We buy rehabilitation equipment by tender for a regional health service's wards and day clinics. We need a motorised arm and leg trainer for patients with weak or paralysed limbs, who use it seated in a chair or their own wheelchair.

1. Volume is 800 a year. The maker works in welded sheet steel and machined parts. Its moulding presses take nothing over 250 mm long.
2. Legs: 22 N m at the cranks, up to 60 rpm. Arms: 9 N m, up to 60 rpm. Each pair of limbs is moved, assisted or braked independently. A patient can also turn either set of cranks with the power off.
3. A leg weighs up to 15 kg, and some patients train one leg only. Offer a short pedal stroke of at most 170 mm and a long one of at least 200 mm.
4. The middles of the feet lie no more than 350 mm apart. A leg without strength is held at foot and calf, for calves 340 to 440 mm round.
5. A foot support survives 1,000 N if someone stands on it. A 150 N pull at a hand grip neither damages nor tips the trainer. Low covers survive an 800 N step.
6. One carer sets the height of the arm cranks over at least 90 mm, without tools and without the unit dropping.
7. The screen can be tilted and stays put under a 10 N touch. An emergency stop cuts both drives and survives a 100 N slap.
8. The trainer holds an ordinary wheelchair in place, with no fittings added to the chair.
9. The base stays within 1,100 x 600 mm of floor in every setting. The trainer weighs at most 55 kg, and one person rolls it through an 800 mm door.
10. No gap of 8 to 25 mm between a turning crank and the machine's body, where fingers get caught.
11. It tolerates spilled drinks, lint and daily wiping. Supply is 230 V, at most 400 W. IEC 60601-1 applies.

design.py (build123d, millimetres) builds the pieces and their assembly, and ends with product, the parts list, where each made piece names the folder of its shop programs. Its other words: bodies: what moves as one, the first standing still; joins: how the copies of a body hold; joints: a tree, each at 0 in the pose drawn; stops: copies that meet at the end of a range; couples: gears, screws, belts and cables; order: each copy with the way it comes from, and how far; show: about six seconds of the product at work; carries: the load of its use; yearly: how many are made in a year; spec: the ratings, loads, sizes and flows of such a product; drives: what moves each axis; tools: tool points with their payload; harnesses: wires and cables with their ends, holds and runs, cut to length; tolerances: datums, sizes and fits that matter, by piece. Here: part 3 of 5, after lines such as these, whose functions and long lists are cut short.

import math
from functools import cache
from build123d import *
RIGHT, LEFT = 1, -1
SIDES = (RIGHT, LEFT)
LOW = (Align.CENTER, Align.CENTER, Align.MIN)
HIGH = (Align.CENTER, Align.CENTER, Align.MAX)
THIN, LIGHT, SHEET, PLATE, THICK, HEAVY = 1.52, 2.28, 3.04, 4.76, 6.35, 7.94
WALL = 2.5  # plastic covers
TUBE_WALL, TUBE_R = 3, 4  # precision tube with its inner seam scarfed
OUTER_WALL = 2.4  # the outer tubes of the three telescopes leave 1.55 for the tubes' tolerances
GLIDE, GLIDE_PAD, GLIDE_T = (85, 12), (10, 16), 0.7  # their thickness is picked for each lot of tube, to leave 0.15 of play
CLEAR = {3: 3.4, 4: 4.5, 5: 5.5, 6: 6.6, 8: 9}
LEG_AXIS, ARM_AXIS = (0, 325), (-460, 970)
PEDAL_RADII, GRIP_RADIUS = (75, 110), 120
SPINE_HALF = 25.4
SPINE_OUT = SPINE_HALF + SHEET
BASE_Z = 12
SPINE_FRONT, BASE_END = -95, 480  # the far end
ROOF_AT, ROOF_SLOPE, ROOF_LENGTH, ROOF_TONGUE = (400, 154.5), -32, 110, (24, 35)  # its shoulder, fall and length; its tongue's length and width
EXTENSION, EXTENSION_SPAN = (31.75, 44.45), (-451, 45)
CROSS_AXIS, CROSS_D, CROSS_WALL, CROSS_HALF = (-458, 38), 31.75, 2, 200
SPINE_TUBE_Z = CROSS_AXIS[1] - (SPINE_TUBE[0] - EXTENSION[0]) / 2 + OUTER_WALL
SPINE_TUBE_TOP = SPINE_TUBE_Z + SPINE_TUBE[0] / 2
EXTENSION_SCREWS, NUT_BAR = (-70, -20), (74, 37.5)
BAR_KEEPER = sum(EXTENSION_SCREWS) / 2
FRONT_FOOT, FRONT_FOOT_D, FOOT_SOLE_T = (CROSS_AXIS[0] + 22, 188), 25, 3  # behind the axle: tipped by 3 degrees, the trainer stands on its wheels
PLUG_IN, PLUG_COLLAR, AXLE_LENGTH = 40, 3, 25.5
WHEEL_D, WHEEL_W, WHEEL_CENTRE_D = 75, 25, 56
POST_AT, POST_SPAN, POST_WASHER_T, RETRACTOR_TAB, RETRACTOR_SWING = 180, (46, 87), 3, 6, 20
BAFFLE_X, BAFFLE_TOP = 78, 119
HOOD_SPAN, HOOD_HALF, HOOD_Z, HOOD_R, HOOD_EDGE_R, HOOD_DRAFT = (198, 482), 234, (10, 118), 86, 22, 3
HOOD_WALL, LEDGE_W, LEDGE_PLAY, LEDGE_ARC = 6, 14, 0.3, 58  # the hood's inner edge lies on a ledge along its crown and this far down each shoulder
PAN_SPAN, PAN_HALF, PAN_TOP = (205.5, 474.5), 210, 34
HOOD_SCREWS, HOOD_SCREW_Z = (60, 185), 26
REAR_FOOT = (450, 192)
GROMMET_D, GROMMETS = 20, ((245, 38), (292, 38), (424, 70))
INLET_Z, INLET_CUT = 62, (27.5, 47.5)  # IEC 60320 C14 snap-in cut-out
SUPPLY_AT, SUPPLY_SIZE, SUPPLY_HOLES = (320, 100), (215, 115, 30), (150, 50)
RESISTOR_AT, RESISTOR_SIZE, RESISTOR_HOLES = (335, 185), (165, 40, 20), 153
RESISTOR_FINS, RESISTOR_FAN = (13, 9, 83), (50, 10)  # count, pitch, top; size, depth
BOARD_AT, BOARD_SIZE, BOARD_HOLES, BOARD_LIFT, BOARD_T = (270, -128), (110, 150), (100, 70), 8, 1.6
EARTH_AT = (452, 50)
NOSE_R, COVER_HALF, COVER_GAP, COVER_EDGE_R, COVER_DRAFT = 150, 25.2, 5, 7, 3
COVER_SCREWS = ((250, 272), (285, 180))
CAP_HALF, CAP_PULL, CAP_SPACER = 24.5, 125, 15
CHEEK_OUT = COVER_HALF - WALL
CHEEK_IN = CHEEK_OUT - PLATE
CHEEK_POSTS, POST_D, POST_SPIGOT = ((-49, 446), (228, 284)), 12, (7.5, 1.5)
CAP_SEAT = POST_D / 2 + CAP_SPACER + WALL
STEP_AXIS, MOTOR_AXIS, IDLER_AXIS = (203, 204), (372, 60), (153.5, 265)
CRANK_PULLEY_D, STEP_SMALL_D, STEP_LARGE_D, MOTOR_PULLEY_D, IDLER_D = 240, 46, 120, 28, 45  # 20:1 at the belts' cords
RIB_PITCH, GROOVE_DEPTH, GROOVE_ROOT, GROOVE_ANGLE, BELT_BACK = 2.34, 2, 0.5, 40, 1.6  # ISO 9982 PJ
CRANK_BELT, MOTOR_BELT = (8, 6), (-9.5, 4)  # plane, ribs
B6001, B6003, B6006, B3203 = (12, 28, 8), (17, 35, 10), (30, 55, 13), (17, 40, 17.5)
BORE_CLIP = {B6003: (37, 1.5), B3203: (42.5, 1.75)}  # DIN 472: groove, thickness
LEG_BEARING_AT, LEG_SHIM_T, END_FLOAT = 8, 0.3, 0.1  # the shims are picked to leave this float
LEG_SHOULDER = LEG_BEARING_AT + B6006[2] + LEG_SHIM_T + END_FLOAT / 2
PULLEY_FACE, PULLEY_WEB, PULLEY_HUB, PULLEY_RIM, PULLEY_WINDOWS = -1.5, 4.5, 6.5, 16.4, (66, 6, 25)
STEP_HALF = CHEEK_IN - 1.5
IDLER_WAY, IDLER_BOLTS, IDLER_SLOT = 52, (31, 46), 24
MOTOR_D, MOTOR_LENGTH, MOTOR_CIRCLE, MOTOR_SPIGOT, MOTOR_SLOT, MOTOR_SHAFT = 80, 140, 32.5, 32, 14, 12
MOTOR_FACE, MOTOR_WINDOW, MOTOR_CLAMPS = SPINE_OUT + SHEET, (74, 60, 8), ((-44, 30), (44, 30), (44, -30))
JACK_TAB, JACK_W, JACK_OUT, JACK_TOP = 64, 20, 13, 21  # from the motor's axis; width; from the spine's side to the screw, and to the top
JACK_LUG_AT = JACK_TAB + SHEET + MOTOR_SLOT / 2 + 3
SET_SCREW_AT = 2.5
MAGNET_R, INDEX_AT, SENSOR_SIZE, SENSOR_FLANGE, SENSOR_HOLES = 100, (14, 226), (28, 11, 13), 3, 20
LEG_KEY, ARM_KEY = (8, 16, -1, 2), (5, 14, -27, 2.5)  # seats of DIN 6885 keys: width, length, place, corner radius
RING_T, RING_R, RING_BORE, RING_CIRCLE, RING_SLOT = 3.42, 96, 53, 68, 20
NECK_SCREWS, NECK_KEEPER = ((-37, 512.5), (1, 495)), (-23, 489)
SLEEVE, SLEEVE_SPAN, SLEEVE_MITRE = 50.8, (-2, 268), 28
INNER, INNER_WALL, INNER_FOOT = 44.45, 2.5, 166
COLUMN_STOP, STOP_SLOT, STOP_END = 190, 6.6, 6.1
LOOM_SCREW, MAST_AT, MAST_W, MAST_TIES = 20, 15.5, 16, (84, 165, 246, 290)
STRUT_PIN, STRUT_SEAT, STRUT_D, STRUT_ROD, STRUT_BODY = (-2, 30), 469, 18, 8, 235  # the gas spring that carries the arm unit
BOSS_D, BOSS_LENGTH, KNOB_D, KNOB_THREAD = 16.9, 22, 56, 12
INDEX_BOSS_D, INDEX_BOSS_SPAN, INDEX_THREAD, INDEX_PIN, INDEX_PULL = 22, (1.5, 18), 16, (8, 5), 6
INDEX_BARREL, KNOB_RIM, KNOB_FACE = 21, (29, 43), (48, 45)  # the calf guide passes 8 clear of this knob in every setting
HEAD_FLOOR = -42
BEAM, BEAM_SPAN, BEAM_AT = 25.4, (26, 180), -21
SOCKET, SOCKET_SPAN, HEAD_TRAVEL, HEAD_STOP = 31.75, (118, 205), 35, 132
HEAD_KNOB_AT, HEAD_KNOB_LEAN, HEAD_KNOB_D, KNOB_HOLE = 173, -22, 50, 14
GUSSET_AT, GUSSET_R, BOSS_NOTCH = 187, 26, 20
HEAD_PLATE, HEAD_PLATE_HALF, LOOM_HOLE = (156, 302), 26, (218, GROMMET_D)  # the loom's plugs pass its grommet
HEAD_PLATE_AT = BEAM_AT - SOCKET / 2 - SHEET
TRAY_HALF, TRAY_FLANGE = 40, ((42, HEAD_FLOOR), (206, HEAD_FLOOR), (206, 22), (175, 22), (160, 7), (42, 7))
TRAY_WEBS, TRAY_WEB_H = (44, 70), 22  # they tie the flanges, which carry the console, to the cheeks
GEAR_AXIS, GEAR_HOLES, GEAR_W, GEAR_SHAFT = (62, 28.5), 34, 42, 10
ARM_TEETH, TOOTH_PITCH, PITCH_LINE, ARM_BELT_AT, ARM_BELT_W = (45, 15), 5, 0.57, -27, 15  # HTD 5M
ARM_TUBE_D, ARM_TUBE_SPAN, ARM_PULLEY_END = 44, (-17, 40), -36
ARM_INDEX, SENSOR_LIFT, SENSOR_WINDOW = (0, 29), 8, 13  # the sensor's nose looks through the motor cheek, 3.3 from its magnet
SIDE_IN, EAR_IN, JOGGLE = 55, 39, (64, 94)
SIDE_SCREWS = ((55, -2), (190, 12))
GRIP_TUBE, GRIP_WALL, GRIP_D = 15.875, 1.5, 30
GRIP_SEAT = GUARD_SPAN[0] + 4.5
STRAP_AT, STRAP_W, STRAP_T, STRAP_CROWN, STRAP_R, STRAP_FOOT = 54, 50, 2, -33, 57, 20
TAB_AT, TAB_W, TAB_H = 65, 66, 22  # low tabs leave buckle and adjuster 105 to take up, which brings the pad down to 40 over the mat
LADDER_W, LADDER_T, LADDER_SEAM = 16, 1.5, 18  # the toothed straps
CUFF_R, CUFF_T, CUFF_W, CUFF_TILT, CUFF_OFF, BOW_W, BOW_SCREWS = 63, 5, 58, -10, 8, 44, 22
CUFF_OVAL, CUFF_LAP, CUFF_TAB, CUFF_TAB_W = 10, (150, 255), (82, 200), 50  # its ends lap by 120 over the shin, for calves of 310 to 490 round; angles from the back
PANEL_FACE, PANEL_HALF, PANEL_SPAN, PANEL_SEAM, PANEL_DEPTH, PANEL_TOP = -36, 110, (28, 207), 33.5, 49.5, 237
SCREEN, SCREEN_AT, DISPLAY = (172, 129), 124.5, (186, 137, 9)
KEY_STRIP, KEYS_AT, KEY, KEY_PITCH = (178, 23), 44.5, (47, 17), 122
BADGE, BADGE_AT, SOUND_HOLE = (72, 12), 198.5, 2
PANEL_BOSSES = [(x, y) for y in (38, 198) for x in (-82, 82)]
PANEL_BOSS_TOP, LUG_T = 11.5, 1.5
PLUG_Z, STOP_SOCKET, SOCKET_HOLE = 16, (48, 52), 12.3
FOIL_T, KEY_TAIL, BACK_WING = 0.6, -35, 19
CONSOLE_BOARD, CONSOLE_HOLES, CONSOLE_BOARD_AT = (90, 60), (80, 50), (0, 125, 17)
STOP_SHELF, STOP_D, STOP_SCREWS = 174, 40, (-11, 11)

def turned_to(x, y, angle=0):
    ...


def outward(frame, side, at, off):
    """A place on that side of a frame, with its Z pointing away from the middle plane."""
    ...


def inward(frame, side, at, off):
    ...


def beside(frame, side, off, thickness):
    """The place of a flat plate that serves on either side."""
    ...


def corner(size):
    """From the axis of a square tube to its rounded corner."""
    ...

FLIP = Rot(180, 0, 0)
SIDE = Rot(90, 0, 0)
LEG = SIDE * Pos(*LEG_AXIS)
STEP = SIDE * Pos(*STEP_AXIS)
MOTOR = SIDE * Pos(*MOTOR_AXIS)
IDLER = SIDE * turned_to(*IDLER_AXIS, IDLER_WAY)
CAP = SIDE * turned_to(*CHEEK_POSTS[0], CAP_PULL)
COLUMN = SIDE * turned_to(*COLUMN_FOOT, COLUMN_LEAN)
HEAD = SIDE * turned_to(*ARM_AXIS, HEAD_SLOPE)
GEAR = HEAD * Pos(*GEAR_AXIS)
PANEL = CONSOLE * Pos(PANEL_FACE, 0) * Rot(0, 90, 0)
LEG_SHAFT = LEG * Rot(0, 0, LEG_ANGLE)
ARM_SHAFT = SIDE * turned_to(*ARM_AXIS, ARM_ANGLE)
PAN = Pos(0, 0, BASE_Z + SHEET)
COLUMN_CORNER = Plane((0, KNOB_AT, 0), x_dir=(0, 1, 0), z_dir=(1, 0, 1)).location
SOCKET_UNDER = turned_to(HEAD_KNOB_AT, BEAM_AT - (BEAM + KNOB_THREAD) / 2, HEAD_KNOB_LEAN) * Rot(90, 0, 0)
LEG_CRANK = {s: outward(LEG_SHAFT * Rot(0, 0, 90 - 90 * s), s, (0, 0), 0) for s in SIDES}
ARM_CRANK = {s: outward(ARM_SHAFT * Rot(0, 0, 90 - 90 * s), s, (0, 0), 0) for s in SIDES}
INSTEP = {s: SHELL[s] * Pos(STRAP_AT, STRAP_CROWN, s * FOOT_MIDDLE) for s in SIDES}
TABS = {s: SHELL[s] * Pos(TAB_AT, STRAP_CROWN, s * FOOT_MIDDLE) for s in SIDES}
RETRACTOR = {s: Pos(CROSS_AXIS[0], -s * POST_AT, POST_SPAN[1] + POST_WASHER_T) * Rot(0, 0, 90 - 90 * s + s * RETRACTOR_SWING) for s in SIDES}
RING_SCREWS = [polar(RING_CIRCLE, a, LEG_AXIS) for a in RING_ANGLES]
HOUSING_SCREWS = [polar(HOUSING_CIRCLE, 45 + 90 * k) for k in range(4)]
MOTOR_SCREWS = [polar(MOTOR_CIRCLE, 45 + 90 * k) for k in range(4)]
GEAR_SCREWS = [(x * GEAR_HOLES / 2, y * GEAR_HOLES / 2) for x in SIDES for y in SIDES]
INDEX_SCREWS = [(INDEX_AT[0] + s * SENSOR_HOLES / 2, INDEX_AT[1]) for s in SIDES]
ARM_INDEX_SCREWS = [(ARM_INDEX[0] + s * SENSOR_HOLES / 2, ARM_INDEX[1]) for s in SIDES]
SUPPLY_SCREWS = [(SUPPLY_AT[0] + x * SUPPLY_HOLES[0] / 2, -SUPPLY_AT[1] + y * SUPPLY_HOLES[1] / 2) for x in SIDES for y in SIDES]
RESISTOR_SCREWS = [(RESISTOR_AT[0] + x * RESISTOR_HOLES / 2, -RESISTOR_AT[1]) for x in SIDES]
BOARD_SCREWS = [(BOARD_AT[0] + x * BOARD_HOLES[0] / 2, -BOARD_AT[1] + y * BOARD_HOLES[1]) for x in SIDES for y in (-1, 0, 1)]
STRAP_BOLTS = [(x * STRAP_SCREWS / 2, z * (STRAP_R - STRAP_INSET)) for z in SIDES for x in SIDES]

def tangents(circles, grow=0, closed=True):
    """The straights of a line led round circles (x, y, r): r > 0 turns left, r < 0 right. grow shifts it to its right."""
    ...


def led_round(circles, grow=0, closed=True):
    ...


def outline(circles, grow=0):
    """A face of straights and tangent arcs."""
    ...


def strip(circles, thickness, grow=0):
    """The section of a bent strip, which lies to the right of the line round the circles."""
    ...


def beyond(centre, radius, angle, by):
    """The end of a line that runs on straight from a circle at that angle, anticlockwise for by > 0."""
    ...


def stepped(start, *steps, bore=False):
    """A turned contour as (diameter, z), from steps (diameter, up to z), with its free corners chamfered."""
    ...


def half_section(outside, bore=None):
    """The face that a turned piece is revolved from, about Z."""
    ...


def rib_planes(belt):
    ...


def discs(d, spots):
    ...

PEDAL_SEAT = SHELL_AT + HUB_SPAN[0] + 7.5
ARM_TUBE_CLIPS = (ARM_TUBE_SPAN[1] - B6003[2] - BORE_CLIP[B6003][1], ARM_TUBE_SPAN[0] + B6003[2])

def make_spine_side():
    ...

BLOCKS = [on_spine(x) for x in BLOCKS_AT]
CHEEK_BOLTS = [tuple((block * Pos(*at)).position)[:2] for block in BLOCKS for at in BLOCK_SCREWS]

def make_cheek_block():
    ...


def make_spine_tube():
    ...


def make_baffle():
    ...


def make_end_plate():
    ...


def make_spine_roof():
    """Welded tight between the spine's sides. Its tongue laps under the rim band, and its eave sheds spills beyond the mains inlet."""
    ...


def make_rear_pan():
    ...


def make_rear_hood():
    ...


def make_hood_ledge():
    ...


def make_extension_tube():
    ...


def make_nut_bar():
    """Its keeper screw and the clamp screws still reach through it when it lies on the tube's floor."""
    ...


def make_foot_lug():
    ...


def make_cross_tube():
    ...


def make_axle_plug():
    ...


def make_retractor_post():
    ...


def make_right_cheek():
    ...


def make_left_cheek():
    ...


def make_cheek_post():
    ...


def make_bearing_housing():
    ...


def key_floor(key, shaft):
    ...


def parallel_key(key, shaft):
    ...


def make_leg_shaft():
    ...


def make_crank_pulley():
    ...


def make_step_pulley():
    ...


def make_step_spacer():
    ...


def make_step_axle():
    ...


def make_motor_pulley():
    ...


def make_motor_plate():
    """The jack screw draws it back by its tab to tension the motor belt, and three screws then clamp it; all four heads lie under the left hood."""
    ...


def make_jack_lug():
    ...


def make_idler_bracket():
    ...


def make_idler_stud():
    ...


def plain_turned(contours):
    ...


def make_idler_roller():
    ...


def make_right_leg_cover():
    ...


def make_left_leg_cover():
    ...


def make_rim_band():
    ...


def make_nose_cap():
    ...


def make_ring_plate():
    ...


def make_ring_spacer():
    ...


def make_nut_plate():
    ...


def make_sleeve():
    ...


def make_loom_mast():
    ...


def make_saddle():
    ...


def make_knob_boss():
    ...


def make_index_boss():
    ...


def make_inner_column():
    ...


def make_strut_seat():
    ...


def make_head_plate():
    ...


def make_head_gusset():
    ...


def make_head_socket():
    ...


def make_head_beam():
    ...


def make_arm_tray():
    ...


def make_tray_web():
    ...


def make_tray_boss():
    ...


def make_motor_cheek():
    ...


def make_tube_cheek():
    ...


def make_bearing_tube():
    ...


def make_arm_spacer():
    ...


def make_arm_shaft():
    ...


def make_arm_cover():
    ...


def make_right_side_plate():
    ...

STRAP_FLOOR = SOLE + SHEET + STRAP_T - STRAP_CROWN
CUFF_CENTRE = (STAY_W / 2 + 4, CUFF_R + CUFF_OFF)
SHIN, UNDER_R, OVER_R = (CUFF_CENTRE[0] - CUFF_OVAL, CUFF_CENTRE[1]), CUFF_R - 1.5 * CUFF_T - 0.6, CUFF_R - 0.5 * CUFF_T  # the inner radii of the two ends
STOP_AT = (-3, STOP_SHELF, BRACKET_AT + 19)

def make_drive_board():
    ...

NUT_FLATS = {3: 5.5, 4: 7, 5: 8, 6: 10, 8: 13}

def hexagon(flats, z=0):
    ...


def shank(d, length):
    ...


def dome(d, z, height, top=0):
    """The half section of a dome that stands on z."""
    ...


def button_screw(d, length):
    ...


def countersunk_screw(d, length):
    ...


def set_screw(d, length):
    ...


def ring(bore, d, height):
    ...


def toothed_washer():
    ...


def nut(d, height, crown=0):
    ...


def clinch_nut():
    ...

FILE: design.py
def standoff(length, stud):
    with BuildPart() as part:
        extrude(hexagon(NUT_FLATS[3]), length)
        Cylinder(1.5, stud, align=HIGH)
        with Locations((0, 0, length)):
            Hole(1.5, 6)
    return part.part


def carriage_bolt():
    with BuildPart() as bolt:
        revolve([half_section([*shank(6, 20), (6, 0)]), dome(14, 0, 3.3)])
        Box(6, 6, 2.9, align=HIGH)
    return bolt.part


def circlip(groove):
    with BuildPart() as clip:
        with BuildSketch():
            Circle(groove / 2 + 2)
            with Locations((groove / 2 + 1.6, 0)):
                RectangleRounded(3.6, 8, 1.2)
                Rectangle(8, 1.4, mode=Mode.SUBTRACT)
            Circle(groove / 2, mode=Mode.SUBTRACT)
        extrude(amount=1)
    return clip.part


def inner_ring(size):
    return ring(size[0], 0.68 * size[0] + 0.32 * size[1], size[2])


def outer_ring(size):
    return ring(0.68 * size[0] + 0.32 * size[1] + 0.4, size[1], size[2])


def bore_circlip(size):
    groove, thickness = BORE_CLIP[size]
    with BuildPart() as clip:
        with BuildSketch():
            Circle(groove / 2)
            Circle(groove / 2 - 3.5, mode=Mode.SUBTRACT)
            with Locations((groove / 2 - 4.5, 0)):
                RectangleRounded(4.5, 16, 1.5)
                Rectangle(10, 7, mode=Mode.SUBTRACT)
        extrude(amount=thickness)
    return clip.part


def slab(length, width, height):
    with BuildPart() as part:
        Box(length, width, height, align=LOW)
    return part.part


def grommet(hole):
    return plain_turned(([(hole + 4, -2), (hole + 4, 0), (hole, 0), (hole, SHEET), (hole + 4, SHEET), (hole + 4, SHEET + 2)], stepped(-2, (0.75 * hole, SHEET + 2), bore=True)))


def tie_mount():
    with BuildPart() as mount:
        Box(13, 13, 1.2, align=LOW)
        Box(9, 5, 4, align=LOW)
        with Locations((0, 0, 1.2)):
            Box(5, 5, 1.6, align=LOW, mode=Mode.SUBTRACT)
    return mount.part


# ---------------------------------------------------------------- bought units
def wheel_centre():
    return plain_turned(([(22, 0), (22, 1.5), (WHEEL_CENTRE_D, 1), (WHEEL_CENTRE_D, WHEEL_W - 1), (22, WHEEL_W - 0.5), (22, WHEEL_W)], [(12.1, 0), (12.1, WHEEL_W)]))


def wheel_tyre():
    with BuildPart() as tyre:
        Cylinder(WHEEL_D / 2, WHEEL_W, align=LOW)
        fillet(tyre.edges().filter_by(GeomType.CIRCLE), 7)
        Hole(WHEEL_CENTRE_D / 2)
    return tyre.part


def levelling_foot():
    with BuildPart() as foot:
        revolve(half_section([(FRONT_FOOT_D - 2, FOOT_SOLE_T), (FRONT_FOOT_D - 2, 4.5), (15, 7), (8, 7), (8, 29), (6.5, 30)]))
        extrude(hexagon(NUT_FLATS[8], 7), 4)
    return foot.part


def rubber_foot():
    return plain_turned(([(27, 0), (30, BASE_Z), (8, BASE_Z), (8, BASE_Z + 12), (6.5, BASE_Z + 13)],))


RETRACTOR_BODY, RETRACTOR_RELEASE, RETRACTOR_RIVET = (96, 24, 62, 48), (-24, 14), 22  # length, front, depth, height


def retractor():
    length, front, depth, height = RETRACTOR_BODY
    section = [(front + 7, 7, 7), (front + depth - 7, 7, 7), (front + depth - 18, height - 18, 18), (front + 26, height - 26, 26)]
    with BuildPart() as body:
        extrude(Plane.YZ * outline(section), length / 2, both=True)
        fillet([e for face in body.faces().filter_by(Axis.X) for e in face.edges()], 6)
        for s in SIDES:  # the seams of its end caps
            extrude(Plane.YZ.offset(s * (length / 2 - 7)) * (outline(section, 1) - outline(section, -0.6)), 0.4, both=True, mode=Mode.SUBTRACT)
        with Locations((RETRACTOR_RIVET, section[2][0], height - 0.6)):  # the rivet of its cover
            add(revolve(dome(11, 0, 2.4), mode=Mode.PRIVATE))
        with BuildSketch():
            with Locations((0, 8)):
                RectangleRounded(38, 54, 12)
        extrude(amount=RETRACTOR_TAB)
        Hole(CLEAR[8] / 2)
        with BuildSketch(Plane.XZ.offset(-front)):
            with Locations(RETRACTOR_RELEASE):
                SlotOverall(20, 12, rotation=90)
        extrude(amount=-8, mode=Mode.SUBTRACT)
    return body.part


def retractor_hook():
    with BuildPart() as hook:
        with BuildSketch():
            Circle(4.5)
        sweep(path=Plane.XZ * Wire(led_round([(0, 0, 0), (12, -10, 12), (40, -16, 0)], closed=False)))
    return hook.part


TERMINALS, TERMINAL_PITCH, TERMINAL_STEP = 9, 9.5, 17


def terminal_y(k):
    return 3 - SUPPLY_SIZE[1] / 2 + (k + 0.5) * TERMINAL_PITCH


def power_supply():
    length, width, height = SUPPLY_SIZE
    with BuildPart() as supply:
        with Locations((-TERMINAL_STEP / 2, 0)):
            Box(length - TERMINAL_STEP, width, height, align=LOW)
        Box(length, width, 1.5, align=LOW)
        with Locations((length / 2 - 9.5, terminal_y(4))):
            Box(TERMINAL_STEP - 2, TERMINALS * TERMINAL_PITCH + 1.5, height - 13, align=LOW)
            with GridLocations(0, TERMINAL_PITCH, 1, TERMINALS + 1):
                Box(TERMINAL_STEP - 2, 1.5, height - 5, align=LOW)
        with BuildSketch(Plane.XY.offset(height)):
            with Locations((26, 0)):
                with GridLocations(12, 0, 9, 1):
                    Rectangle(5, 90)
            with Locations((-70, 0)):
                Circle(30)
                Circle(12, mode=Mode.SUBTRACT)
        extrude(amount=-1, mode=Mode.SUBTRACT)
        with GridLocations(*SUPPLY_HOLES, 2, 2):
            Cylinder(2, 5, align=LOW, mode=Mode.SUBTRACT)
    return supply.part


def brake_resistor():
    (length, width, height), (count, pitch, top), (fan, depth) = RESISTOR_SIZE, RESISTOR_FINS, RESISTOR_FAN
    with BuildPart() as resistor:
        Box(length - 26, width, height, align=LOW)
        Box(length, width, 2, align=LOW)
        with GridLocations(RESISTOR_HOLES, 0, 2, 1):
            Hole(CLEAR[4] / 2)
        with GridLocations(pitch, 0, count, 1):
            Box(1.5, width, top, align=LOW)
        with BuildSketch(Plane.XZ.offset(-width / 2)):  # two fans blow through the fins and out of the hood's side
            with Locations(*[(s * (fan / 2 + 2), top - fan / 2) for s in SIDES]):
                RectangleRounded(fan, fan, 3)
                Circle(fan / 2 - 2, mode=Mode.SUBTRACT)
                Circle(fan / 4)
                Rectangle(fan, 3)
        extrude(amount=-depth)
    return resistor.part


INLET_DEPTH, INLET_TAB, INLET_SWITCH, INLET_SOCKET = 24, 8, 14, -13.5


def mains_inlet():
    with BuildPart() as inlet:
        with BuildSketch():
            RectangleRounded(31, 51.5, 2)
        extrude(amount=3)
        with BuildSketch():
            RectangleRounded(INLET_CUT[0] - 0.4, INLET_CUT[1] - 0.4, 2.3)
        extrude(amount=-INLET_DEPTH)
        with BuildSketch(Plane.XY.offset(3)):
            with Locations((0, INLET_SOCKET)):
                Polygon((-12.3, -8.3), (12.3, -8.3), (12.3, 3.3), (7.3, 8.3), (-7.3, 8.3), (-12.3, 3.3), align=None)
        extrude(amount=-16.5, mode=Mode.SUBTRACT)
        with Locations((-7, INLET_SOCKET - 2, -14), (7, INLET_SOCKET - 2, -14), (0, INLET_SOCKET + 2, -14)):
            Box(2, 4, 15.5, align=LOW)
        with Locations((0, INLET_SOCKET + 2, -INLET_DEPTH), *[(4 * s, INLET_SWITCH, -INLET_DEPTH) for s in SIDES]):
            Box(0.8, 4.8, INLET_TAB, align=HIGH)
        with Locations((0, INLET_SWITCH, 3)):
            Box(19.2, 13, 8, mode=Mode.SUBTRACT)
        with BuildSketch(Plane.XZ):
            Polygon((INLET_CUT[0] / 2 - 0.5, -THIN - 7), (INLET_CUT[0] / 2 + 0.7, -THIN - 0.1), (INLET_CUT[0] / 2 - 0.5, -THIN - 0.1), align=None)
            mirror(about=Plane.YZ)
        extrude(amount=4, both=True)
        with BuildSketch(Plane.XY.offset(3)):  # fuse drawer
            Rectangle(24, 8)
            Rectangle(23, 7, mode=Mode.SUBTRACT)
        extrude(amount=-1.5, mode=Mode.SUBTRACT)
    return inlet.part


def mains_rocker():
    with BuildPart() as rocker:
        with BuildSketch(Plane.XZ):
            Polygon((-9, -1), (9, -1), (9, 6.5), (0, 4), (-9, 3.8), align=None)
        extrude(amount=6.3, both=True)
    return rocker.part


ENCODER_D, ENCODER_LENGTH = 44, 20
ENCODER_SOCKET = (-26, 0, -MOTOR_LENGTH - ENCODER_LENGTH / 2)


def leg_motor():
    with BuildPart() as motor:
        revolve(half_section(stepped(-MOTOR_LENGTH - ENCODER_LENGTH, (ENCODER_D, -MOTOR_LENGTH), (MOTOR_D, 22 - MOTOR_LENGTH), (MOTOR_D - 2, -14), (MOTOR_D, 0), (MOTOR_SPIGOT, 2.5))))
        with Locations((0, 0, 2.5)):
            Cylinder(MOTOR_SHAFT / 2 + 0.05, MOTOR_LENGTH, align=HIGH, mode=Mode.SUBTRACT)
        with Locations(*MOTOR_SCREWS):
            Cylinder(3, 11, align=HIGH, mode=Mode.SUBTRACT)
        with Locations(ENCODER_SOCKET):
            Box(8, 10, 4.5, align=(Align.MIN, Align.CENTER, Align.CENTER))
    return motor.part


def flatted_shaft(d, inside, out):
    with BuildPart() as shaft:
        revolve(half_section(stepped(-inside, (d - 0.02, out))))
        with Locations((d / 2 - 1, 0, 5)):
            Box(2, d, out, align=(Align.MIN, Align.CENTER, Align.MIN), mode=Mode.SUBTRACT)
    return shaft.part


CRANK_BELT_LINE = ((*LEG_AXIS, CRANK_PULLEY_D / 2), (*STEP_AXIS, STEP_SMALL_D / 2), (*IDLER_AXIS, -IDLER_D / 2 - BELT_BACK))
MOTOR_BELT_LINE = ((*STEP_AXIS, STEP_LARGE_D / 2), (*MOTOR_AXIS, MOTOR_PULLEY_D / 2))


def ribbed_belt(line, belt):
    with BuildPart() as part:
        extrude(Pos(0, 0, belt[0]) * (outline(line, BELT_BACK) - outline(line)), belt[1] * RIB_PITCH / 2, both=True)
        for z in rib_planes(belt):
            extrude(Pos(0, 0, z) * (outline(line, 0.5) - outline(line, -1.2)), 0.5, both=True)
    return part.part


def tip_radius(teeth):
    return teeth * TOOTH_PITCH / math.tau - PITCH_LINE


def tooth_gaps(teeth):
    with BuildSketch(Plane.XY.offset(ARM_BELT_AT), mode=Mode.PRIVATE) as gaps:
        with PolarLocations(tip_radius(teeth) - 0.6, teeth):
            Circle(1.55)
    return gaps.sketch


def large_timing_pulley():
    with BuildPart() as pulley:
        revolve(half_section(stepped(ARM_PULLEY_END, (2 * tip_radius(ARM_TEETH[0]), ARM_TUBE_SPAN[0] - 1), (23, ARM_TUBE_SPAN[0]))))
        Hole(B6003[0] / 2 + 0.01)
        extrude(tooth_gaps(ARM_TEETH[0]), ARM_BELT_W, both=True, mode=Mode.SUBTRACT)
        Box(10.8, ARM_KEY[0], 2 * SIDE_IN, align=(Align.MIN, Align.CENTER, Align.CENTER), mode=Mode.SUBTRACT)
        with Locations((ARM_INDEX[1], 0, ARM_TUBE_SPAN[0] - 1)):
            Cylinder(3.05, 3, align=HIGH, mode=Mode.SUBTRACT)
    return pulley.part


def small_timing_pulley():
    half, d = ARM_BELT_W / 2 + 0.3, 2 * tip_radius(ARM_TEETH[1])
    with BuildPart() as pulley:
        with Locations((0, 0, ARM_BELT_AT)):
            Cylinder(d / 2, 2 * half)
        extrude(tooth_gaps(ARM_TEETH[1]), half, both=True, mode=Mode.SUBTRACT)
        with Locations(*[(0, 0, ARM_BELT_AT + s * (half + 0.4)) for s in SIDES]):
            Cylinder(d / 2 + 2.5, 0.8)
        add(Pos(0, 0, -SIDE_IN) * flatted_shaft(GEAR_SHAFT, 0, SIDE_IN), mode=Mode.SUBTRACT)
    return pulley.part


def timing_belt():
    line = ((0, 0, tip_radius(ARM_TEETH[0])), (*GEAR_AXIS, tip_radius(ARM_TEETH[1])))
    with BuildPart() as belt:
        with BuildSketch(Plane.XY.offset(ARM_BELT_AT)):
            add(outline(line, 1.7) - outline(line))
            for start, end in tangents(line, -0.5):
                way = (end - start).normalized() * TOOTH_PITCH
                add(discs(2.9, [tuple(start + way * k) for k in range(3, int((end - start).length / TOOTH_PITCH) - 1)]))
        extrude(amount=ARM_BELT_W / 2, both=True)
    return belt.part


ARM_MOTOR_D, ARM_MOTOR_END, ARM_ENCODER_END = 52, 132, 148
ARM_POWER_SOCKET, ARM_ENCODER_SOCKET = (125, 10, -7), (140, -6, 2)


def arm_gearmotor():
    with BuildPart() as motor:
        with BuildSketch():
            RectangleRounded(GEAR_W + 2, ARM_MOTOR_D, 4)
        extrude(amount=GEAR_W)
        Cylinder(11, 2, align=HIGH)
        body = half_section(stepped(GEAR_W / 2, (GEAR_W - 2, 42), (ARM_MOTOR_D, ARM_MOTOR_END), (32, ARM_ENCODER_END)))
        revolve(Pos(0, 0, GEAR_W / 2) * Rot(0, 90, 0) * body, Axis((0, 0, GEAR_W / 2), (1, 0, 0)))
        with Locations((0, 0, -2)):
            Cylinder(GEAR_SHAFT / 2 + 0.05, GEAR_W - 4, align=LOW, mode=Mode.SUBTRACT)
        with Locations(*GEAR_SCREWS):
            Cylinder(2, 9, align=LOW, mode=Mode.SUBTRACT)
        with Locations(ARM_POWER_SOCKET):
            Box(12, 9, 12, align=(Align.MAX, Align.CENTER, Align.CENTER))
        with Locations(ARM_ENCODER_SOCKET):
            Box(4.5, 10, 9, align=LOW)
    return motor.part


SENSOR_SOCKET = (0, 9, 7)


def index_sensor():
    with BuildPart() as sensor:
        with BuildSketch():
            SlotOverall(*SENSOR_SIZE[:2])
            add(discs(CLEAR[3], [(s * SENSOR_HOLES / 2, 0) for s in SIDES]), mode=Mode.SUBTRACT)
        extrude(amount=SENSOR_FLANGE)
        Box(12, SENSOR_SIZE[1], SENSOR_SIZE[2], align=LOW)
        with Locations(SENSOR_SOCKET):
            Box(8, 6, 4.5, align=(Align.CENTER, Align.MAX, Align.CENTER))
    return sensor.part


def strut_body():
    return plain_turned((stepped(-STRUT_BODY, (STRUT_D, 0), (8, 8)), [(STRUT_ROD + 0.1, -STRUT_BODY), (STRUT_ROD + 0.1, -5), (0, -5), (0, 8)]))


def strut_rod():
    with BuildPart() as rod:
        Cylinder(STRUT_ROD / 2, STRUT_BODY + 15, align=LOW)
        with BuildSketch(Plane.XZ):
            SlotCenterPoint((0, 5), (0, 0), 15)
        extrude(amount=5, both=True)
        Cylinder(STRUT_ROD / 2 + 0.05, STRUT_D, rotation=(90, 0, 0), mode=Mode.SUBTRACT)
    return rod.part


KNOB_STUD = 30


def pull_knob():
    (d, length), (low, top), (face, crown) = INDEX_PIN, KNOB_RIM, KNOB_FACE
    with BuildPart() as knob:
        with Locations((0, 0, low)):
            Cylinder(KNOB_D / 2, top - low, align=LOW)
        fillet(knob.edges().filter_by(GeomType.CIRCLE), 3)
        with PolarLocations(KNOB_D / 2 + 19.2, 12):
            Hole(20)
        revolve(half_section([(face + 1.2, top - 1), (face + 1.2, top)], [(face, top - 1), (face, top)]), mode=Mode.SUBTRACT)  # the seam round its cap
        with Locations((0, 0, top)):
            Cylinder(face / 2, crown - top, align=LOW)
        fillet(knob.faces().sort_by(Axis.Z)[-1].edges(), 1.5)
        revolve(half_section([(d - 1, -length), (d, 1 - length), (d, INDEX_BARREL), (20, INDEX_BARREL), (22, low - 3), (32, low + 1)]))
    return knob.part


def knob_barrel():
    return plain_turned((stepped(0, (INDEX_THREAD, INDEX_BARREL)), [(INDEX_PIN[0] + 0.1, z) for z in (0, INDEX_BARREL)]))


def clamp_knob():
    with BuildPart() as part:
        with Locations((0, 0, KNOB_STUD + 14)):
            Cylinder(HEAD_KNOB_D / 2, 16, align=LOW)
        fillet(part.edges().filter_by(GeomType.CIRCLE), 7.5)
        revolve(half_section([(KNOB_THREAD, KNOB_THREAD / 2), (KNOB_THREAD, KNOB_STUD), (20, KNOB_STUD), (22, KNOB_STUD + 11), (32, KNOB_STUD + 15)]))
        with Locations((0, 0, KNOB_THREAD / 2)):
            Sphere(KNOB_THREAD / 2, arc_size2=0, align=HIGH)
    return part.part


def hole_plug(bore, head, depth):
    with BuildPart() as cap:
        revolve([dome(head, 0, 2.5), half_section([(bore - 0.6, -depth), (bore + 0.3, 1 - depth), (bore + 0.3, 0)], [(bore - 2, -depth), (bore - 2, 0)])])
    return cap.part


def grip_plug():
    ribs, wall = GRIP_TUBE - 2 * GRIP_WALL + 0.4, 1.4
    with BuildPart() as plug:
        Cylinder(GRIP_D / 2, 7, align=LOW)
        fillet(plug.faces().sort_by(Axis.Z)[-1].edges(), 6)
        offset(amount=-wall, openings=plug.faces().sort_by(Axis.Z)[0])
        revolve(half_section([(12, -12), (ribs, -10), (ribs, 6)], [(ribs - 2 * wall, z) for z in (-12, 6)]))
    return plug.part


def thumb_screw():
    return plain_turned(([(2, -12), (5, -10.5), (5, 0), (11, 0), (11, 5), (19, 6), (20, 7), (20, 13), (18, 14)],))


BUCKLE_ARC, BUCKLE_H, BUCKLE_TURN = 50, 9, 22
LADDER_END, TONGUE_END, ADJUSTER_ARC = 92, 65, 12


def curved_block(width, radius, height, arc):
    with BuildPart() as block:
        with BuildSketch(Plane.XY.rotated((-arc / 2, 0, 0))) as section:
            with Locations((0, radius)):
                Rectangle(width, height, align=(Align.CENTER, Align.MIN))
            fillet(section.vertices().group_by(Axis.Y)[-1], height / 3)
        revolve(axis=Axis.X, revolution_arc=arc)
    return block.part


def buckle():
    with BuildPart() as part:
        add(curved_block(28, STRAP_R + STRAP_T, BUCKLE_H - 3, BUCKLE_ARC))
        add(curved_block(18, STRAP_R + STRAP_T + 1, BUCKLE_H, BUCKLE_ARC - 16))
        add(curved_block(LADDER_W + 1, STRAP_R + STRAP_T - 1, LADDER_T + 1, BUCKLE_ARC + 2), mode=Mode.SUBTRACT)
    return part.part


def toothed_strap(radius, end):
    with BuildPart() as strap:
        extrude(Plane.ZY * strip([(radius, STRAP_FLOOR + TAB_H - LADDER_SEAM, 0), (0, 0, radius), beyond((0, 0), radius, end - 2, 2)], LADDER_T), LADDER_W / 2, both=True)
    return strap.part


def strap_adjuster():
    with BuildPart() as adjuster:  # it sets the pad over the middle of the foot
        add(curved_block(LADDER_W + 8, STRAP_R + STRAP_T, 3, 2 * ADJUSTER_ARC))
        add(Rot(ADJUSTER_ARC / 2, 0, 0) * curved_block(LADDER_W + 6, STRAP_R - LADDER_T - 1.5, 6, ADJUSTER_ARC - 1))
        add(curved_block(LADDER_W + 1, STRAP_R - LADDER_T, LADDER_T, 3 * ADJUSTER_ARC), mode=Mode.SUBTRACT)
    return adjuster.part


def cuff_tab():
    """Sewn to the cuff's outer end, and hooked to its inner one."""
    under, over = UNDER_R + CUFF_T, OVER_R + CUFF_T
    line = [beyond(CUFF_CENTRE, CUFF_R, CUFF_TAB[0], -2), (*CUFF_CENTRE, CUFF_R), (*SHIN, under),
            (*beyond(SHIN, over - 1, CUFF_LAP[0], -3)[:2], 1), (*SHIN, over), beyond(SHIN, over, CUFF_TAB[1], 2)]
    with BuildPart() as tab:
        extrude(Plane.YZ * strip(line, 1.5), CUFF_TAB_W / 2, both=True)
    return tab.part


DISPLAY_SOCKET = (-68, 125, 17.5)
CONSOLE_BOARD_SCREWS = [(x * CONSOLE_HOLES[0] / 2, CONSOLE_BOARD_AT[1] + y * CONSOLE_HOLES[1] / 2) for x in SIDES for y in SIDES]


def display():
    low, top = PANEL_BOSSES[0][1], PANEL_BOSSES[-1][1]
    with BuildPart() as unit:
        with Locations((0, SCREEN_AT, WALL)):
            Box(*DISPLAY, align=LOW)
        with BuildSketch(Plane.XY.offset(PANEL_BOSS_TOP)):
            with Locations(*[(x, (low + top) / 2) for x, _ in PANEL_BOSSES[:2]]):
                SlotCenterToCenter(top - low, 9, rotation=90)
            add(discs(CLEAR[3], PANEL_BOSSES), mode=Mode.SUBTRACT)
        extrude(amount=LUG_T)
        with Locations(*[(*at, CONSOLE_BOARD_AT[2]) for at in CONSOLE_BOARD_SCREWS]):
            Cylinder(3, 6, align=HIGH)
            Cylinder(1.5, 6, align=HIGH, mode=Mode.SUBTRACT)
        with Locations(DISPLAY_SOCKET):
            Box(4.5, 10, 7, align=HIGH)
    return unit.part


KEY_SOCKET = (KEY_TAIL, KEYS_AT, 8)


def key_foil():
    with BuildPart() as foil:
        with BuildSketch():
            with Locations((0, KEYS_AT)):
                SlotOverall(*KEY_STRIP)
                Circle(SOUND_HOLE / 2, mode=Mode.SUBTRACT)
        extrude(amount=FOIL_T)
        with Locations(KEY_SOCKET):
            Box(8, 4.5, KEY_SOCKET[2] - FOIL_T, align=HIGH)
    return foil.part


def key_cap():
    with BuildPart() as key:
        with BuildSketch():
            SlotOverall(*KEY)
        extrude(amount=-1.2)
        chamfer(key.faces().sort_by(Axis.Z)[0].edges(), 0.6)
    return key.part


def panel_socket():
    return plain_turned(([(10, -12), (10, -8), (12, -8), (12, 0), (15, 0), (15, 1.5)], [(0, -12), (0, -6), (8, -6), (8, 1.5)]))


def socket_nut():
    with BuildPart() as part:
        extrude(hexagon(15), 2.5)
        Hole(6)
    return part.part


PLUG_LENGTH = 28


def console_plug():
    return plain_turned(([(8, -6), (8, 1.5), (14, 1.5), (14, 16), (9, 19), (7, PLUG_LENGTH)],))


def stop_plug():
    with BuildPart() as plug:
        with BuildSketch(Plane.XY.offset(1.5)):
            with Locations((0, PLUG_LENGTH)):
                RectangleRounded(14, PLUG_LENGTH + 7, 3, align=(Align.CENTER, Align.MAX))
        extrude(amount=11)
        with Locations((0, 0, 1.5)):
            Cylinder(4, 7.5, align=HIGH)
    return plug.part


STOP_HALF, STOP_HEIGHT = 19, 25


def stop_housing():
    with BuildPart() as housing:
        extrude(Plane.ZY * outline([(-14, 2, 2), (14, 2, 2), (0, STOP_HEIGHT, STOP_D / 2 - 2)]), STOP_HALF, both=True)
        fillet([e for f in housing.faces().filter_by(Axis.X) for e in f.edges()], 1.5)
        with Locations(Location((-STOP_HALF, STOP_HEIGHT, 0), (0, 90, 0))):
            Cylinder(8, 10, align=LOW, mode=Mode.SUBTRACT)
        with Locations(*[Location((x, 0, 0), (-90, 0, 0)) for x in STOP_SCREWS]):
            Cylinder(2, 9, align=LOW, mode=Mode.SUBTRACT)
    return housing.part


def stop_button():
    with BuildPart() as button:
        revolve([half_section([(16, -10), (16, 4), (27, 4), (27, 8), (23, 14)]), dome(23, 14, 2)])
    return button.part


# ---------------------------------------------------------------- places
def at_all(places, piece):
    return [place * piece for place in places]


def on_both(frame, spots, off):
    return [outward(frame, s, at, off) for s in SIDES for at in spots]


def on_each(frames, at, off, place=outward):
    return [place(frames[s], s, at, off) for s in SIDES]


def moved(places, by):
    return [place * by for place in (places.values() if isinstance(places, dict) else places)]


def up(z):
    return Pos(0, 0, z)


WASHER_T, CRANK_WASHER_T = 1.6, 3
RING_OUT = SPINE_HALF + RING_T
UPRIGHT, HANGING = Rot(-90, 0, 0), Rot(90, 0, 0)
AXLES = on_both(SIDE, [CROSS_AXIS], CROSS_HALF)
REAR_FEET = [Pos(REAR_FOOT[0], -s * REAR_FOOT[1]) for s in SIDES]
FRONT_FEET = [Pos(FRONT_FOOT[0], -s * FRONT_FOOT[1]) for s in SIDES]
COLUMN_GLIDES = [COLUMN * Pos(0, SLEEVE_SPAN[1] - GLIDE[0] / 2) * Rot(0, 90 * k, 0) * Pos(s * (GLIDE[1] / 2 + 4), 0, OUTER_WALL - SLEEVE / 2) * Rot(0, 0, 90) for k in range(4) for s in SIDES]
SOCKET_WALLS = [HEAD * Pos(SOCKET_SPAN[0], BEAM_AT) * Rot(90 * k, 0, 0) * up(OUTER_WALL - SOCKET / 2) for k in range(4)]  # the last is its floor
HOOD_FACE = (HOOD_SPAN[1] - HOOD_SPAN[0]) / 2 - (HOOD_SCREW_Z - 5 - HOOD_Z[0]) * math.tan(math.radians(HOOD_DRAFT))
HOOD_SEATS = [Pos(sum(HOOD_SPAN) / 2 + x * HOOD_FACE, -s * y, HOOD_SCREW_Z) * Rot(0, 90 * x, 0) for s in SIDES for x in SIDES for y in HOOD_SCREWS]
MAST_SEAT = COLUMN * Pos(SLEEVE / 2, LOOM_SCREW) * Rot(0, 90, 0)
JACK = MOTOR * up(-SPINE_OUT - JACK_OUT) * Rot(0, 90, 0)
CLINCH_SEATS = [*moved(HOOD_SEATS, up((PAN_SPAN[1] - PAN_SPAN[0]) / 2 - SHEET - HOOD_FACE)), *[Pos(*at, BASE_Z) for at in RESISTOR_SCREWS], MAST_SEAT * up(-OUTER_WALL - LIGHT), JACK * up(JACK_TAB)]
SLIDE_STOPS = [outward(COLUMN, LEFT, (0, COLUMN_STOP), SLEEVE / 2), HEAD * Pos(HEAD_STOP, BEAM_AT - SOCKET / 2) * HANGING]
INLET = Plane((BASE_END, 0, INLET_Z), x_dir=(0, 1, 0), z_dir=(1, 0, 0)).location
SUPPLY = PAN * Pos(SUPPLY_AT[0], -SUPPLY_AT[1])
RESISTOR = PAN * Pos(RESISTOR_AT[0], -RESISTOR_AT[1])
EARTH = PAN * Pos(EARTH_AT[0], -EARTH_AT[1])
EARTH_LUGS = (0.8, 4.8)  # each ring terminal lies under a nut of its own
LEG_BEARINGS = on_both(LEG, [(0, 0)], LEG_BEARING_AT)
STEP_BEARINGS = on_both(STEP, [(0, 0)], STEP_HALF - B6001[2])
IDLER_BEARINGS = [IDLER * up(k * B6001[2]) for k in range(2)]
ARM_BEARINGS = [HEAD * up(ARM_TUBE_SPAN[1] - B6003[2]), HEAD * up(ARM_TUBE_SPAN[0])]
PEDAL_BEARINGS = moved(LEG_CRANK, Pos(PEDAL_RADII[0], 0, PEDAL_SEAT))
GRIP_BEARINGS = moved(ARM_CRANK, Pos(GRIP_RADIUS, 0, GRIP_SEAT))
IDLER_SEATS = [IDLER * Pos(x, 0, THICK - CHEEK_IN) for x in IDLER_BOLTS]
MOTOR_SEATS = [MOTOR * Pos(*at, -SPINE_OUT) for at in MOTOR_SCREWS]
MOTOR_PLATE_SEATS = [outward(MOTOR, LEFT, at, MOTOR_FACE) for at in MOTOR_CLAMPS]
LEG_INDEX, ARM_SENSOR = SIDE * Pos(*INDEX_AT, -CHEEK_IN) * Rot(0, 0, 180), HEAD * Pos(*ARM_INDEX, SENSOR_LIFT + SENSOR_FLANGE - BEAM / 2) * Rot(0, 180, 0)
COLUMN_KNOB, HEAD_KNOB = COLUMN * COLUMN_CORNER, HEAD * SOCKET_UNDER
STRAP_SEATS = [TABS[s] * Pos(x, STRAP_FLOOR, z) * UPRIGHT for s in SIDES for x, z in STRAP_BOLTS]
BUCKLES = [INSTEP[s] * Rot(s * BUCKLE_TURN, 0, 0) for s in SIDES]
LEAD_SOCKET = PANEL * Pos(0, PANEL_SPAN[0] + 0.59, PLUG_Z) * Rot(91, 0, 0)
STOP_JACK = PANEL * Pos(*STOP_SOCKET, PANEL_DEPTH)
STOP = PANEL * Pos(STOP_AT)
CHEEK_TIES = [SIDE * up(-off) * turned_to(*at) for off, spots in ((SPINE_HALF, ((258, 74, 150), (180, 108, 150))), (CHEEK_IN, ((118, 176, 118), (94, 240, 95), (98, 325, 92), (54, 410, 147), (-32, 424, 186)))) for at in spots]
BASE_TIES = [SUPPLY * up(SUPPLY_SIZE[2]) * turned_to(*at) for at in ((55, 51, 0), (-45, 51, 0), (83.5, -20, 90))]
HEAD_TIES = [GEAR * Pos(ARM_ENCODER_END, 0, (GEAR_W - BEAM) / 2) * Rot(0, 90, 90), GEAR * Pos(0, ARM_MOTOR_D / 2) * UPRIGHT, HEAD * Pos(164, 46, SIDE_IN) * FLIP]
TIES = CHEEK_TIES + BASE_TIES + HEAD_TIES

if __name__ == "__main__":
    assembly = Compound(children=[
        *at_all([beside(SIDE, s, SPINE_HALF, SHEET) for s in SIDES], make_spine_side()),  # Spine side
        *at_all([SIDE * block for block in BLOCKS], make_cheek_block()),  # Cheek block
        SIDE * Pos(0, SPINE_TUBE_Z) * make_spine_tube(),  # Spine tube
        Plane((BAFFLE_X, 0, SPINE_TUBE_TOP), x_dir=(0, 1, 0), z_dir=(1, 0, 0)).location * make_baffle(),  # Baffle
        INLET * up(-THIN) * make_end_plate(),  # End plate
        SIDE * turned_to(*ROOF_AT, ROOF_SLOPE) * UPRIGHT * make_spine_roof(),  # Spine roof
        Pos(0, 0) * make_rear_pan(),  # Rear pan
        *at_all([beside(SIDE * Pos(sum(HOOD_SPAN) / 2, 0), s, SPINE_OUT, LEDGE_W) for s in SIDES], make_hood_ledge()),  # Hood ledge
        *at_all([turned_to(sum(HOOD_SPAN) / 2, 0, 90 - 90 * s) for s in SIDES], make_rear_hood()),  # Rear hood
        *at_all(HOOD_SEATS, button_screw(4, 12)),  # Hood screw
        *at_all(moved(CLINCH_SEATS, FLIP), clinch_nut()),  # Clinch nut
        *at_all(REAR_FEET, rubber_foot()),  # Rear foot
        *at_all(moved(REAR_FEET, PAN), nut(8, 6.8, 2.4)),  # Foot nut
        SIDE * Pos(0, CROSS_AXIS[1]) * make_extension_tube(),  # Extension tube
        Pos(0, 0, CROSS_AXIS[1] + EXTENSION[0] / 2 - TUBE_WALL - HEAVY) * make_nut_bar(),  # Nut bar
        Pos(BAR_KEEPER, 0, SPINE_TUBE_TOP) * button_screw(4, 30),  # Bar keeper screw
        *at_all([Pos(x, 0, SPINE_TUBE_TOP) for x in EXTENSION_SCREWS], button_screw(6, 30)),  # Extension screw

        SIDE * Pos(*CROSS_AXIS) * make_cross_tube(),  # Cross tube
        *at_all(AXLES, make_axle_plug()),  # Axle plug
        *at_all(moved(AXLES, up(PLUG_COLLAR + 0.25)), wheel_centre()),  # Wheel centre
        *at_all(moved(AXLES, up(PLUG_COLLAR + 0.25)), wheel_tyre()),  # Tyre
        *at_all(moved(AXLES, up(PLUG_COLLAR + AXLE_LENGTH)), ring(6.4, 18, WASHER_T)),  # Wheel washer
        *at_all(moved(AXLES, up(PLUG_COLLAR + AXLE_LENGTH + WASHER_T)), button_screw(6, 10)),  # Wheel screw
        *at_all(moved(FRONT_FEET, up(CROSS_AXIS[1] - CROSS_D / 2 - HEAVY)), make_foot_lug()),  # Foot lug
        *at_all(FRONT_FEET, levelling_foot()),  # Levelling foot
        *at_all(FRONT_FEET, ring(0, FRONT_FOOT_D, FOOT_SOLE_T)),  # Foot sole
        *at_all([Pos(CROSS_AXIS[0], -s * POST_AT) for s in SIDES], make_retractor_post()),  # Retractor post
        *at_all(moved(RETRACTOR, up(-POST_WASHER_T)), ring(8.4, 35, POST_WASHER_T)),  # Post washer
        *at_all(RETRACTOR.values(), retractor()),  # Retractor
        *at_all([RETRACTOR[s] * turned_to(-36 * s, 36, 90 - 90 * s) for s in SIDES], retractor_hook()),  # Retractor hook
        *at_all(moved(RETRACTOR, Pos(RETRACTOR_RELEASE[0], RETRACTOR_BODY[1] + 8, RETRACTOR_RELEASE[1]) * HANGING), ring(0, 8, 8)),  # Retractor release
        *at_all(moved(RETRACTOR, up(RETRACTOR_TAB)), ring(8.4, 24, 2)),  # Retractor washer
        *at_all(moved(RETRACTOR, up(RETRACTOR_TAB + 2)), button_screw(8, 60)),  # Retractor screw
        *at_all([outward(SIDE, s, at, SPINE_HALF) for s, at in ((RIGHT, GROMMETS[0]), (LEFT, GROMMETS[0]), (LEFT, GROMMETS[1]), (RIGHT, GROMMETS[2]))], grommet(GROMMET_D)),  # Grommet
        HEAD * Pos(LOOM_HOLE[0], HEAD_PLATE_AT) * UPRIGHT * grommet(LOOM_HOLE[1]),  # Head grommet
        *at_all(TIES, tie_mount()),  # Tie mount
        COLUMN * make_loom_mast(),  # Loom mast
        MAST_SEAT * button_screw(4, 8),  # Mast screw
        INLET * mains_inlet(),  # Mains inlet
        INLET * Pos(0, INLET_SWITCH) * mains_rocker(),  # Mains rocker
        SUPPLY * power_supply(),  # Power supply
        *at_all([Pos(*at, BASE_Z) * FLIP for at in SUPPLY_SCREWS], ring(4.3, 9, 0.8)),  # Supply washer
        *at_all([Pos(*at, BASE_Z - 0.8) * FLIP for at in SUPPLY_SCREWS], button_screw(4, 8)),  # Supply screw
        RESISTOR * brake_resistor(),  # Brake resistor
        *at_all([PAN * Pos(*at, 2) for at in RESISTOR_SCREWS], button_screw(4, 8)),  # Resistor screw
        EARTH * toothed_washer(),  # Earth lock washer
        EARTH * up(-SHEET) * ring(0, 4, 16),  # Earth stud
        *at_all([EARTH * up(z + 0.8) for z in EARTH_LUGS], nut(4, 3.2)),  # Earth nut
        *at_all([PAN * Pos(*at) for at in BOARD_SCREWS], standoff(BOARD_LIFT, 5)),  # Board standoff
        PAN * Pos(BOARD_AT[0], -BOARD_AT[1], BOARD_LIFT) * make_drive_board(),  # Drive board
        *at_all([PAN * Pos(*at, BOARD_LIFT + BOARD_T) for at in BOARD_SCREWS], button_screw(3, 6)),  # Board screw
        SIDE * up(CHEEK_IN) * make_right_cheek(),  # Right cheek
        SIDE * up(-CHEEK_IN) * make_left_cheek(),  # Left cheek
        *at_all([SIDE * turned_to(*at, CAP_PULL) for at in CHEEK_POSTS], make_cheek_post()),  # Cheek post
        *at_all(on_both(SIDE, [*CHEEK_POSTS, STEP_AXIS], CHEEK_OUT), countersunk_screw(5, 12)),  # Cheek screw
        *at_all(on_both(SIDE, CHEEK_BOLTS, CHEEK_OUT), countersunk_screw(6, 16)),  # Block screw
        *at_all(moved(on_both(SIDE, RING_SCREWS, CHEEK_IN), FLIP), nut(8, 6.8)),  # Ring nut
        *at_all(on_both(LEG, [(0, 0)], 0), make_bearing_housing()),  # Bearing housing
        *at_all(on_both(LEG, HOUSING_SCREWS, CHEEK_OUT), countersunk_screw(5, 12)),  # Housing screw
        *at_all(LEG_BEARINGS, outer_ring(B6006)),  # Leg bearing outer
        *at_all(LEG_BEARINGS, inner_ring(B6006)),  # Leg bearing inner
        LEG_SHAFT * make_leg_shaft(),  # Leg shaft
        LEG_SHAFT * Pos(key_floor(LEG_KEY, B6006[0]), 0, LEG_KEY[2]) * Rot(0, 90, 0) * slab(LEG_KEY[1] - 2 * LEG_KEY[3], LEG_KEY[0], 7),  # Leg key
        LEG_SHAFT * make_crank_pulley(),  # Crank pulley
        *at_all(on_both(LEG, [(0, 0)], LEG_SHOULDER - LEG_SHIM_T), ring(45, B6006[1] - 0.1, LEG_SHIM_T)),  # Leg shim
        *at_all([LEG_SHAFT * Pos(MAGNET_R, 0, PULLEY_FACE), ARM_SHAFT * Pos(ARM_INDEX[1], 0, ARM_TUBE_SPAN[0] - 4)], ring(0, 6, 3)),  # Index magnet
        *at_all([LEG_INDEX, ARM_SENSOR], index_sensor()),  # Index sensor
        *at_all([SIDE * Pos(*at, SENSOR_FLANGE - CHEEK_IN) for at in INDEX_SCREWS], button_screw(3, 6)),  # Sensor screw
        *at_all([HEAD * Pos(*at, -BEAM / 2) for at in ARM_INDEX_SCREWS], ring(3.2, 6, SENSOR_LIFT)),  # Sensor spacer
        *at_all([HEAD * Pos(*at, SENSOR_LIFT + SENSOR_FLANGE - BEAM / 2) for at in ARM_INDEX_SCREWS], button_screw(3, 14)),  # Arm sensor screw
        STEP * make_step_axle(),  # Step axle
        STEP * make_step_pulley(),  # Step pulley
        *at_all(STEP_BEARINGS, outer_ring(B6001)),  # Step bearing outer
        *at_all(STEP_BEARINGS, inner_ring(B6001)),  # Step bearing inner
        STEP * make_step_spacer(),  # Step spacer
        STEP * up(STEP_HALF) * ring(12.1, 17, CHEEK_IN - STEP_HALF),  # Step shim
        IDLER * up(-CHEEK_IN) * make_idler_bracket(),  # Idler bracket
        IDLER * make_idler_stud(),  # Idler stud
        IDLER * make_idler_roller(),  # Idler roller
        *at_all(IDLER_BEARINGS, outer_ring(B6001)),  # Idler bearing outer
        *at_all(IDLER_BEARINGS, inner_ring(B6001)),  # Idler bearing inner
        IDLER * up(2 * B6001[2]) * circlip(11.5),  # Idler circlip
        *at_all(moved(IDLER_SEATS, up(-THICK - PLATE)), ring(0, 6, 20)),  # Tensioner stud
        *at_all(IDLER_SEATS, ring(6.4, 12, WASHER_T)),  # Tensioner washer
        *at_all(moved(IDLER_SEATS, up(WASHER_T)), nut(6, 5.2, 1.8)),  # Tensioner nut
        SIDE * ribbed_belt(CRANK_BELT_LINE, CRANK_BELT),  # Crank belt
        SIDE * ribbed_belt(MOTOR_BELT_LINE, MOTOR_BELT),  # Motor belt
        MOTOR * up(-MOTOR_FACE) * leg_motor(),  # Leg motor
        MOTOR * up(-MOTOR_FACE) * flatted_shaft(MOTOR_SHAFT, MOTOR_LENGTH - 3, 40),  # Leg motor shaft
        MOTOR * make_motor_pulley(),  # Motor pulley
        MOTOR * Pos(MOTOR_SHAFT / 2 + 7, 0, SET_SCREW_AT) * Rot(0, 90, 0) * set_screw(5, 8),  # Pulley set screw
        *at_all(MOTOR_SEATS + MOTOR_PLATE_SEATS, ring(6.4, 12, WASHER_T)),  # Motor washer
        *at_all(moved(MOTOR_SEATS, up(WASHER_T)), button_screw(6, 12)),  # Motor screw
        outward(MOTOR, LEFT, (0, 0), SPINE_OUT) * make_motor_plate(),  # Motor plate
        *at_all(moved(MOTOR_PLATE_SEATS, up(WASHER_T)), button_screw(6, 16)),  # Motor plate screw
        *at_all([inward(MOTOR, LEFT, at, SPINE_HALF) for at in MOTOR_CLAMPS], nut(6, 5.2)),  # Motor plate nut
        JACK * up(JACK_LUG_AT) * make_jack_lug(),  # Jack lug
        JACK * up(JACK_LUG_AT + PLATE) * button_screw(4, 30),  # Jack screw
        SIDE * make_right_leg_cover(),  # Right leg cover
        SIDE * make_left_leg_cover(),  # Left leg cover
        SIDE * make_rim_band(),  # Rim band
        *at_all(on_both(SIDE, COVER_SCREWS, COVER_HALF), button_screw(4, 8)),  # Cover screw
        CAP * Pos(POST_D / 2, 0) * Rot(0, 90, 0) * ring(4.3, 8, CAP_SPACER),  # Nose cap spacer
        SIDE * make_nose_cap(),  # Nose cap
        CAP * Pos(CAP_SEAT, 0) * Rot(0, 90, 0) * button_screw(4, 30),  # Nose cap screw
        *at_all([beside(SIDE, s, SPINE_HALF, RING_T) for s in SIDES], make_ring_plate()),  # Ring plate
        *at_all(on_both(SIDE, RING_SCREWS, 0), make_ring_spacer()),  # Ring spacer
        *at_all(on_both(SIDE, RING_SCREWS, RING_OUT), ring(8.4, 18, WASHER_T)),  # Ring washer
        *at_all(on_both(SIDE, RING_SCREWS, RING_OUT + WASHER_T), button_screw(8, 20)),  # Ring screw
        *at_all(on_both(SIDE, NECK_SCREWS, RING_OUT), ring(8.4, 18, WASHER_T)),  # Neck washer
        *at_all(on_both(SIDE, NECK_SCREWS, RING_OUT + WASHER_T), button_screw(8, 16)),  # Neck screw
        *at_all([beside(SIDE, s, SLEEVE / 2 - OUTER_WALL - HEAVY, HEAVY) for s in SIDES], make_nut_plate()),  # Nut plate
        *at_all(on_both(SIDE, [NECK_KEEPER], SLEEVE / 2), button_screw(4, 8)),  # Keeper screw
        COLUMN * make_sleeve(),  # Sleeve
        COLUMN * make_saddle(),  # Saddle
        COLUMN_KNOB * up(corner(INNER)) * make_index_boss(),  # Index boss
        HEAD_KNOB * up(0.25) * make_knob_boss(),  # Knob boss
        COLUMN_KNOB * up(corner(INNER)) * knob_barrel(),  # Knob barrel
        COLUMN_KNOB * up(corner(INNER)) * pull_knob(),  # Column knob
        HEAD_KNOB * up(-KNOB_THREAD / 2) * clamp_knob(),  # Head knob
        *at_all(SLIDE_STOPS, nut(6, 5.2)),  # Slide stop nut
        *at_all(moved(SLIDE_STOPS, up(5.2)), button_screw(6, 12)),  # Slide stop screw
        COLUMN * make_inner_column(),  # Inner column
        *at_all(COLUMN_GLIDES + moved(SOCKET_WALLS[:3], Pos(GLIDE[0] / 2, 0)), slab(*GLIDE, GLIDE_T)),  # Glide strip
        SOCKET_WALLS[3] * Pos(GLIDE_PAD[0] / 2, 0) * slab(*GLIDE_PAD, GLIDE_T),  # Glide pad
        COLUMN * Pos(STRUT_PIN[0], STRUT_SEAT) * UPRIGHT * make_strut_seat(),  # Strut seat
        COLUMN * Pos(STRUT_PIN[0], STRUT_SEAT) * UPRIGHT * strut_body(),  # Gas spring
        COLUMN * Pos(*STRUT_PIN) * UPRIGHT * strut_rod(),  # Gas spring rod
        COLUMN * Pos(*STRUT_PIN, -25) * ring(0, STRUT_ROD, 50),  # Strut pin
        HEAD * Pos(0, HEAD_PLATE_AT) * UPRIGHT * make_head_plate(),  # Head plate
        *at_all([beside(HEAD * Pos(GUSSET_AT, HEAD_PLATE_AT), s, INNER / 2, SHEET) for s in SIDES], make_head_gusset()),  # Head gusset
        HEAD * make_head_socket(),  # Head socket
        HEAD * make_head_beam(),  # Head beam
        HEAD * make_arm_tray(),  # Arm tray
        *at_all([HEAD * Pos(x - SHEET / 2, HEAD_FLOOR + SHEET, s * (TRAY_HALF + BEAM / 2) / 2) * Rot(0, 90, 0) for s in SIDES for x in TRAY_WEBS], make_tray_web()),  # Tray web
        *at_all(on_both(HEAD, SIDE_SCREWS, 0), make_tray_boss()),  # Tray boss
        beside(HEAD, LEFT, BEAM / 2, SHEET) * make_motor_cheek(),  # Motor cheek
        beside(HEAD, RIGHT, BEAM / 2, SHEET) * make_tube_cheek(),  # Tube cheek
        HEAD * make_bearing_tube(),  # Bearing tube
        *at_all([HEAD * up(z) for z in ARM_TUBE_CLIPS], bore_circlip(B6003)),  # Tube circlip
        *at_all(ARM_BEARINGS, outer_ring(B6003)),  # Arm bearing outer
        *at_all(ARM_BEARINGS, inner_ring(B6003)),  # Arm bearing inner
        HEAD * make_arm_spacer(),  # Arm spacer
        ARM_SHAFT * make_arm_shaft(),  # Arm shaft
        ARM_SHAFT * parallel_key(ARM_KEY, B6003[0]),  # Arm key
        ARM_SHAFT * large_timing_pulley(),  # Arm pulley
        ARM_SHAFT * up(ARM_PULLEY_END - 1) * circlip(16.2),  # Arm circlip
        GEAR * up(-BEAM / 2) * arm_gearmotor(),  # Arm gearmotor
        GEAR * up(-BEAM / 2) * FLIP * flatted_shaft(GEAR_SHAFT, GEAR_W - 6.5, 23),  # Gearmotor shaft
        GEAR * small_timing_pulley(),  # Gearmotor pulley
        *at_all([outward(GEAR, LEFT, at, BEAM / 2 + SHEET) for at in GEAR_SCREWS], button_screw(4, 10)),  # Gearmotor screw
        HEAD * timing_belt(),  # Arm belt
        HEAD * make_arm_cover(),  # Arm cover
        HEAD * make_right_side_plate(),  # Right side plate
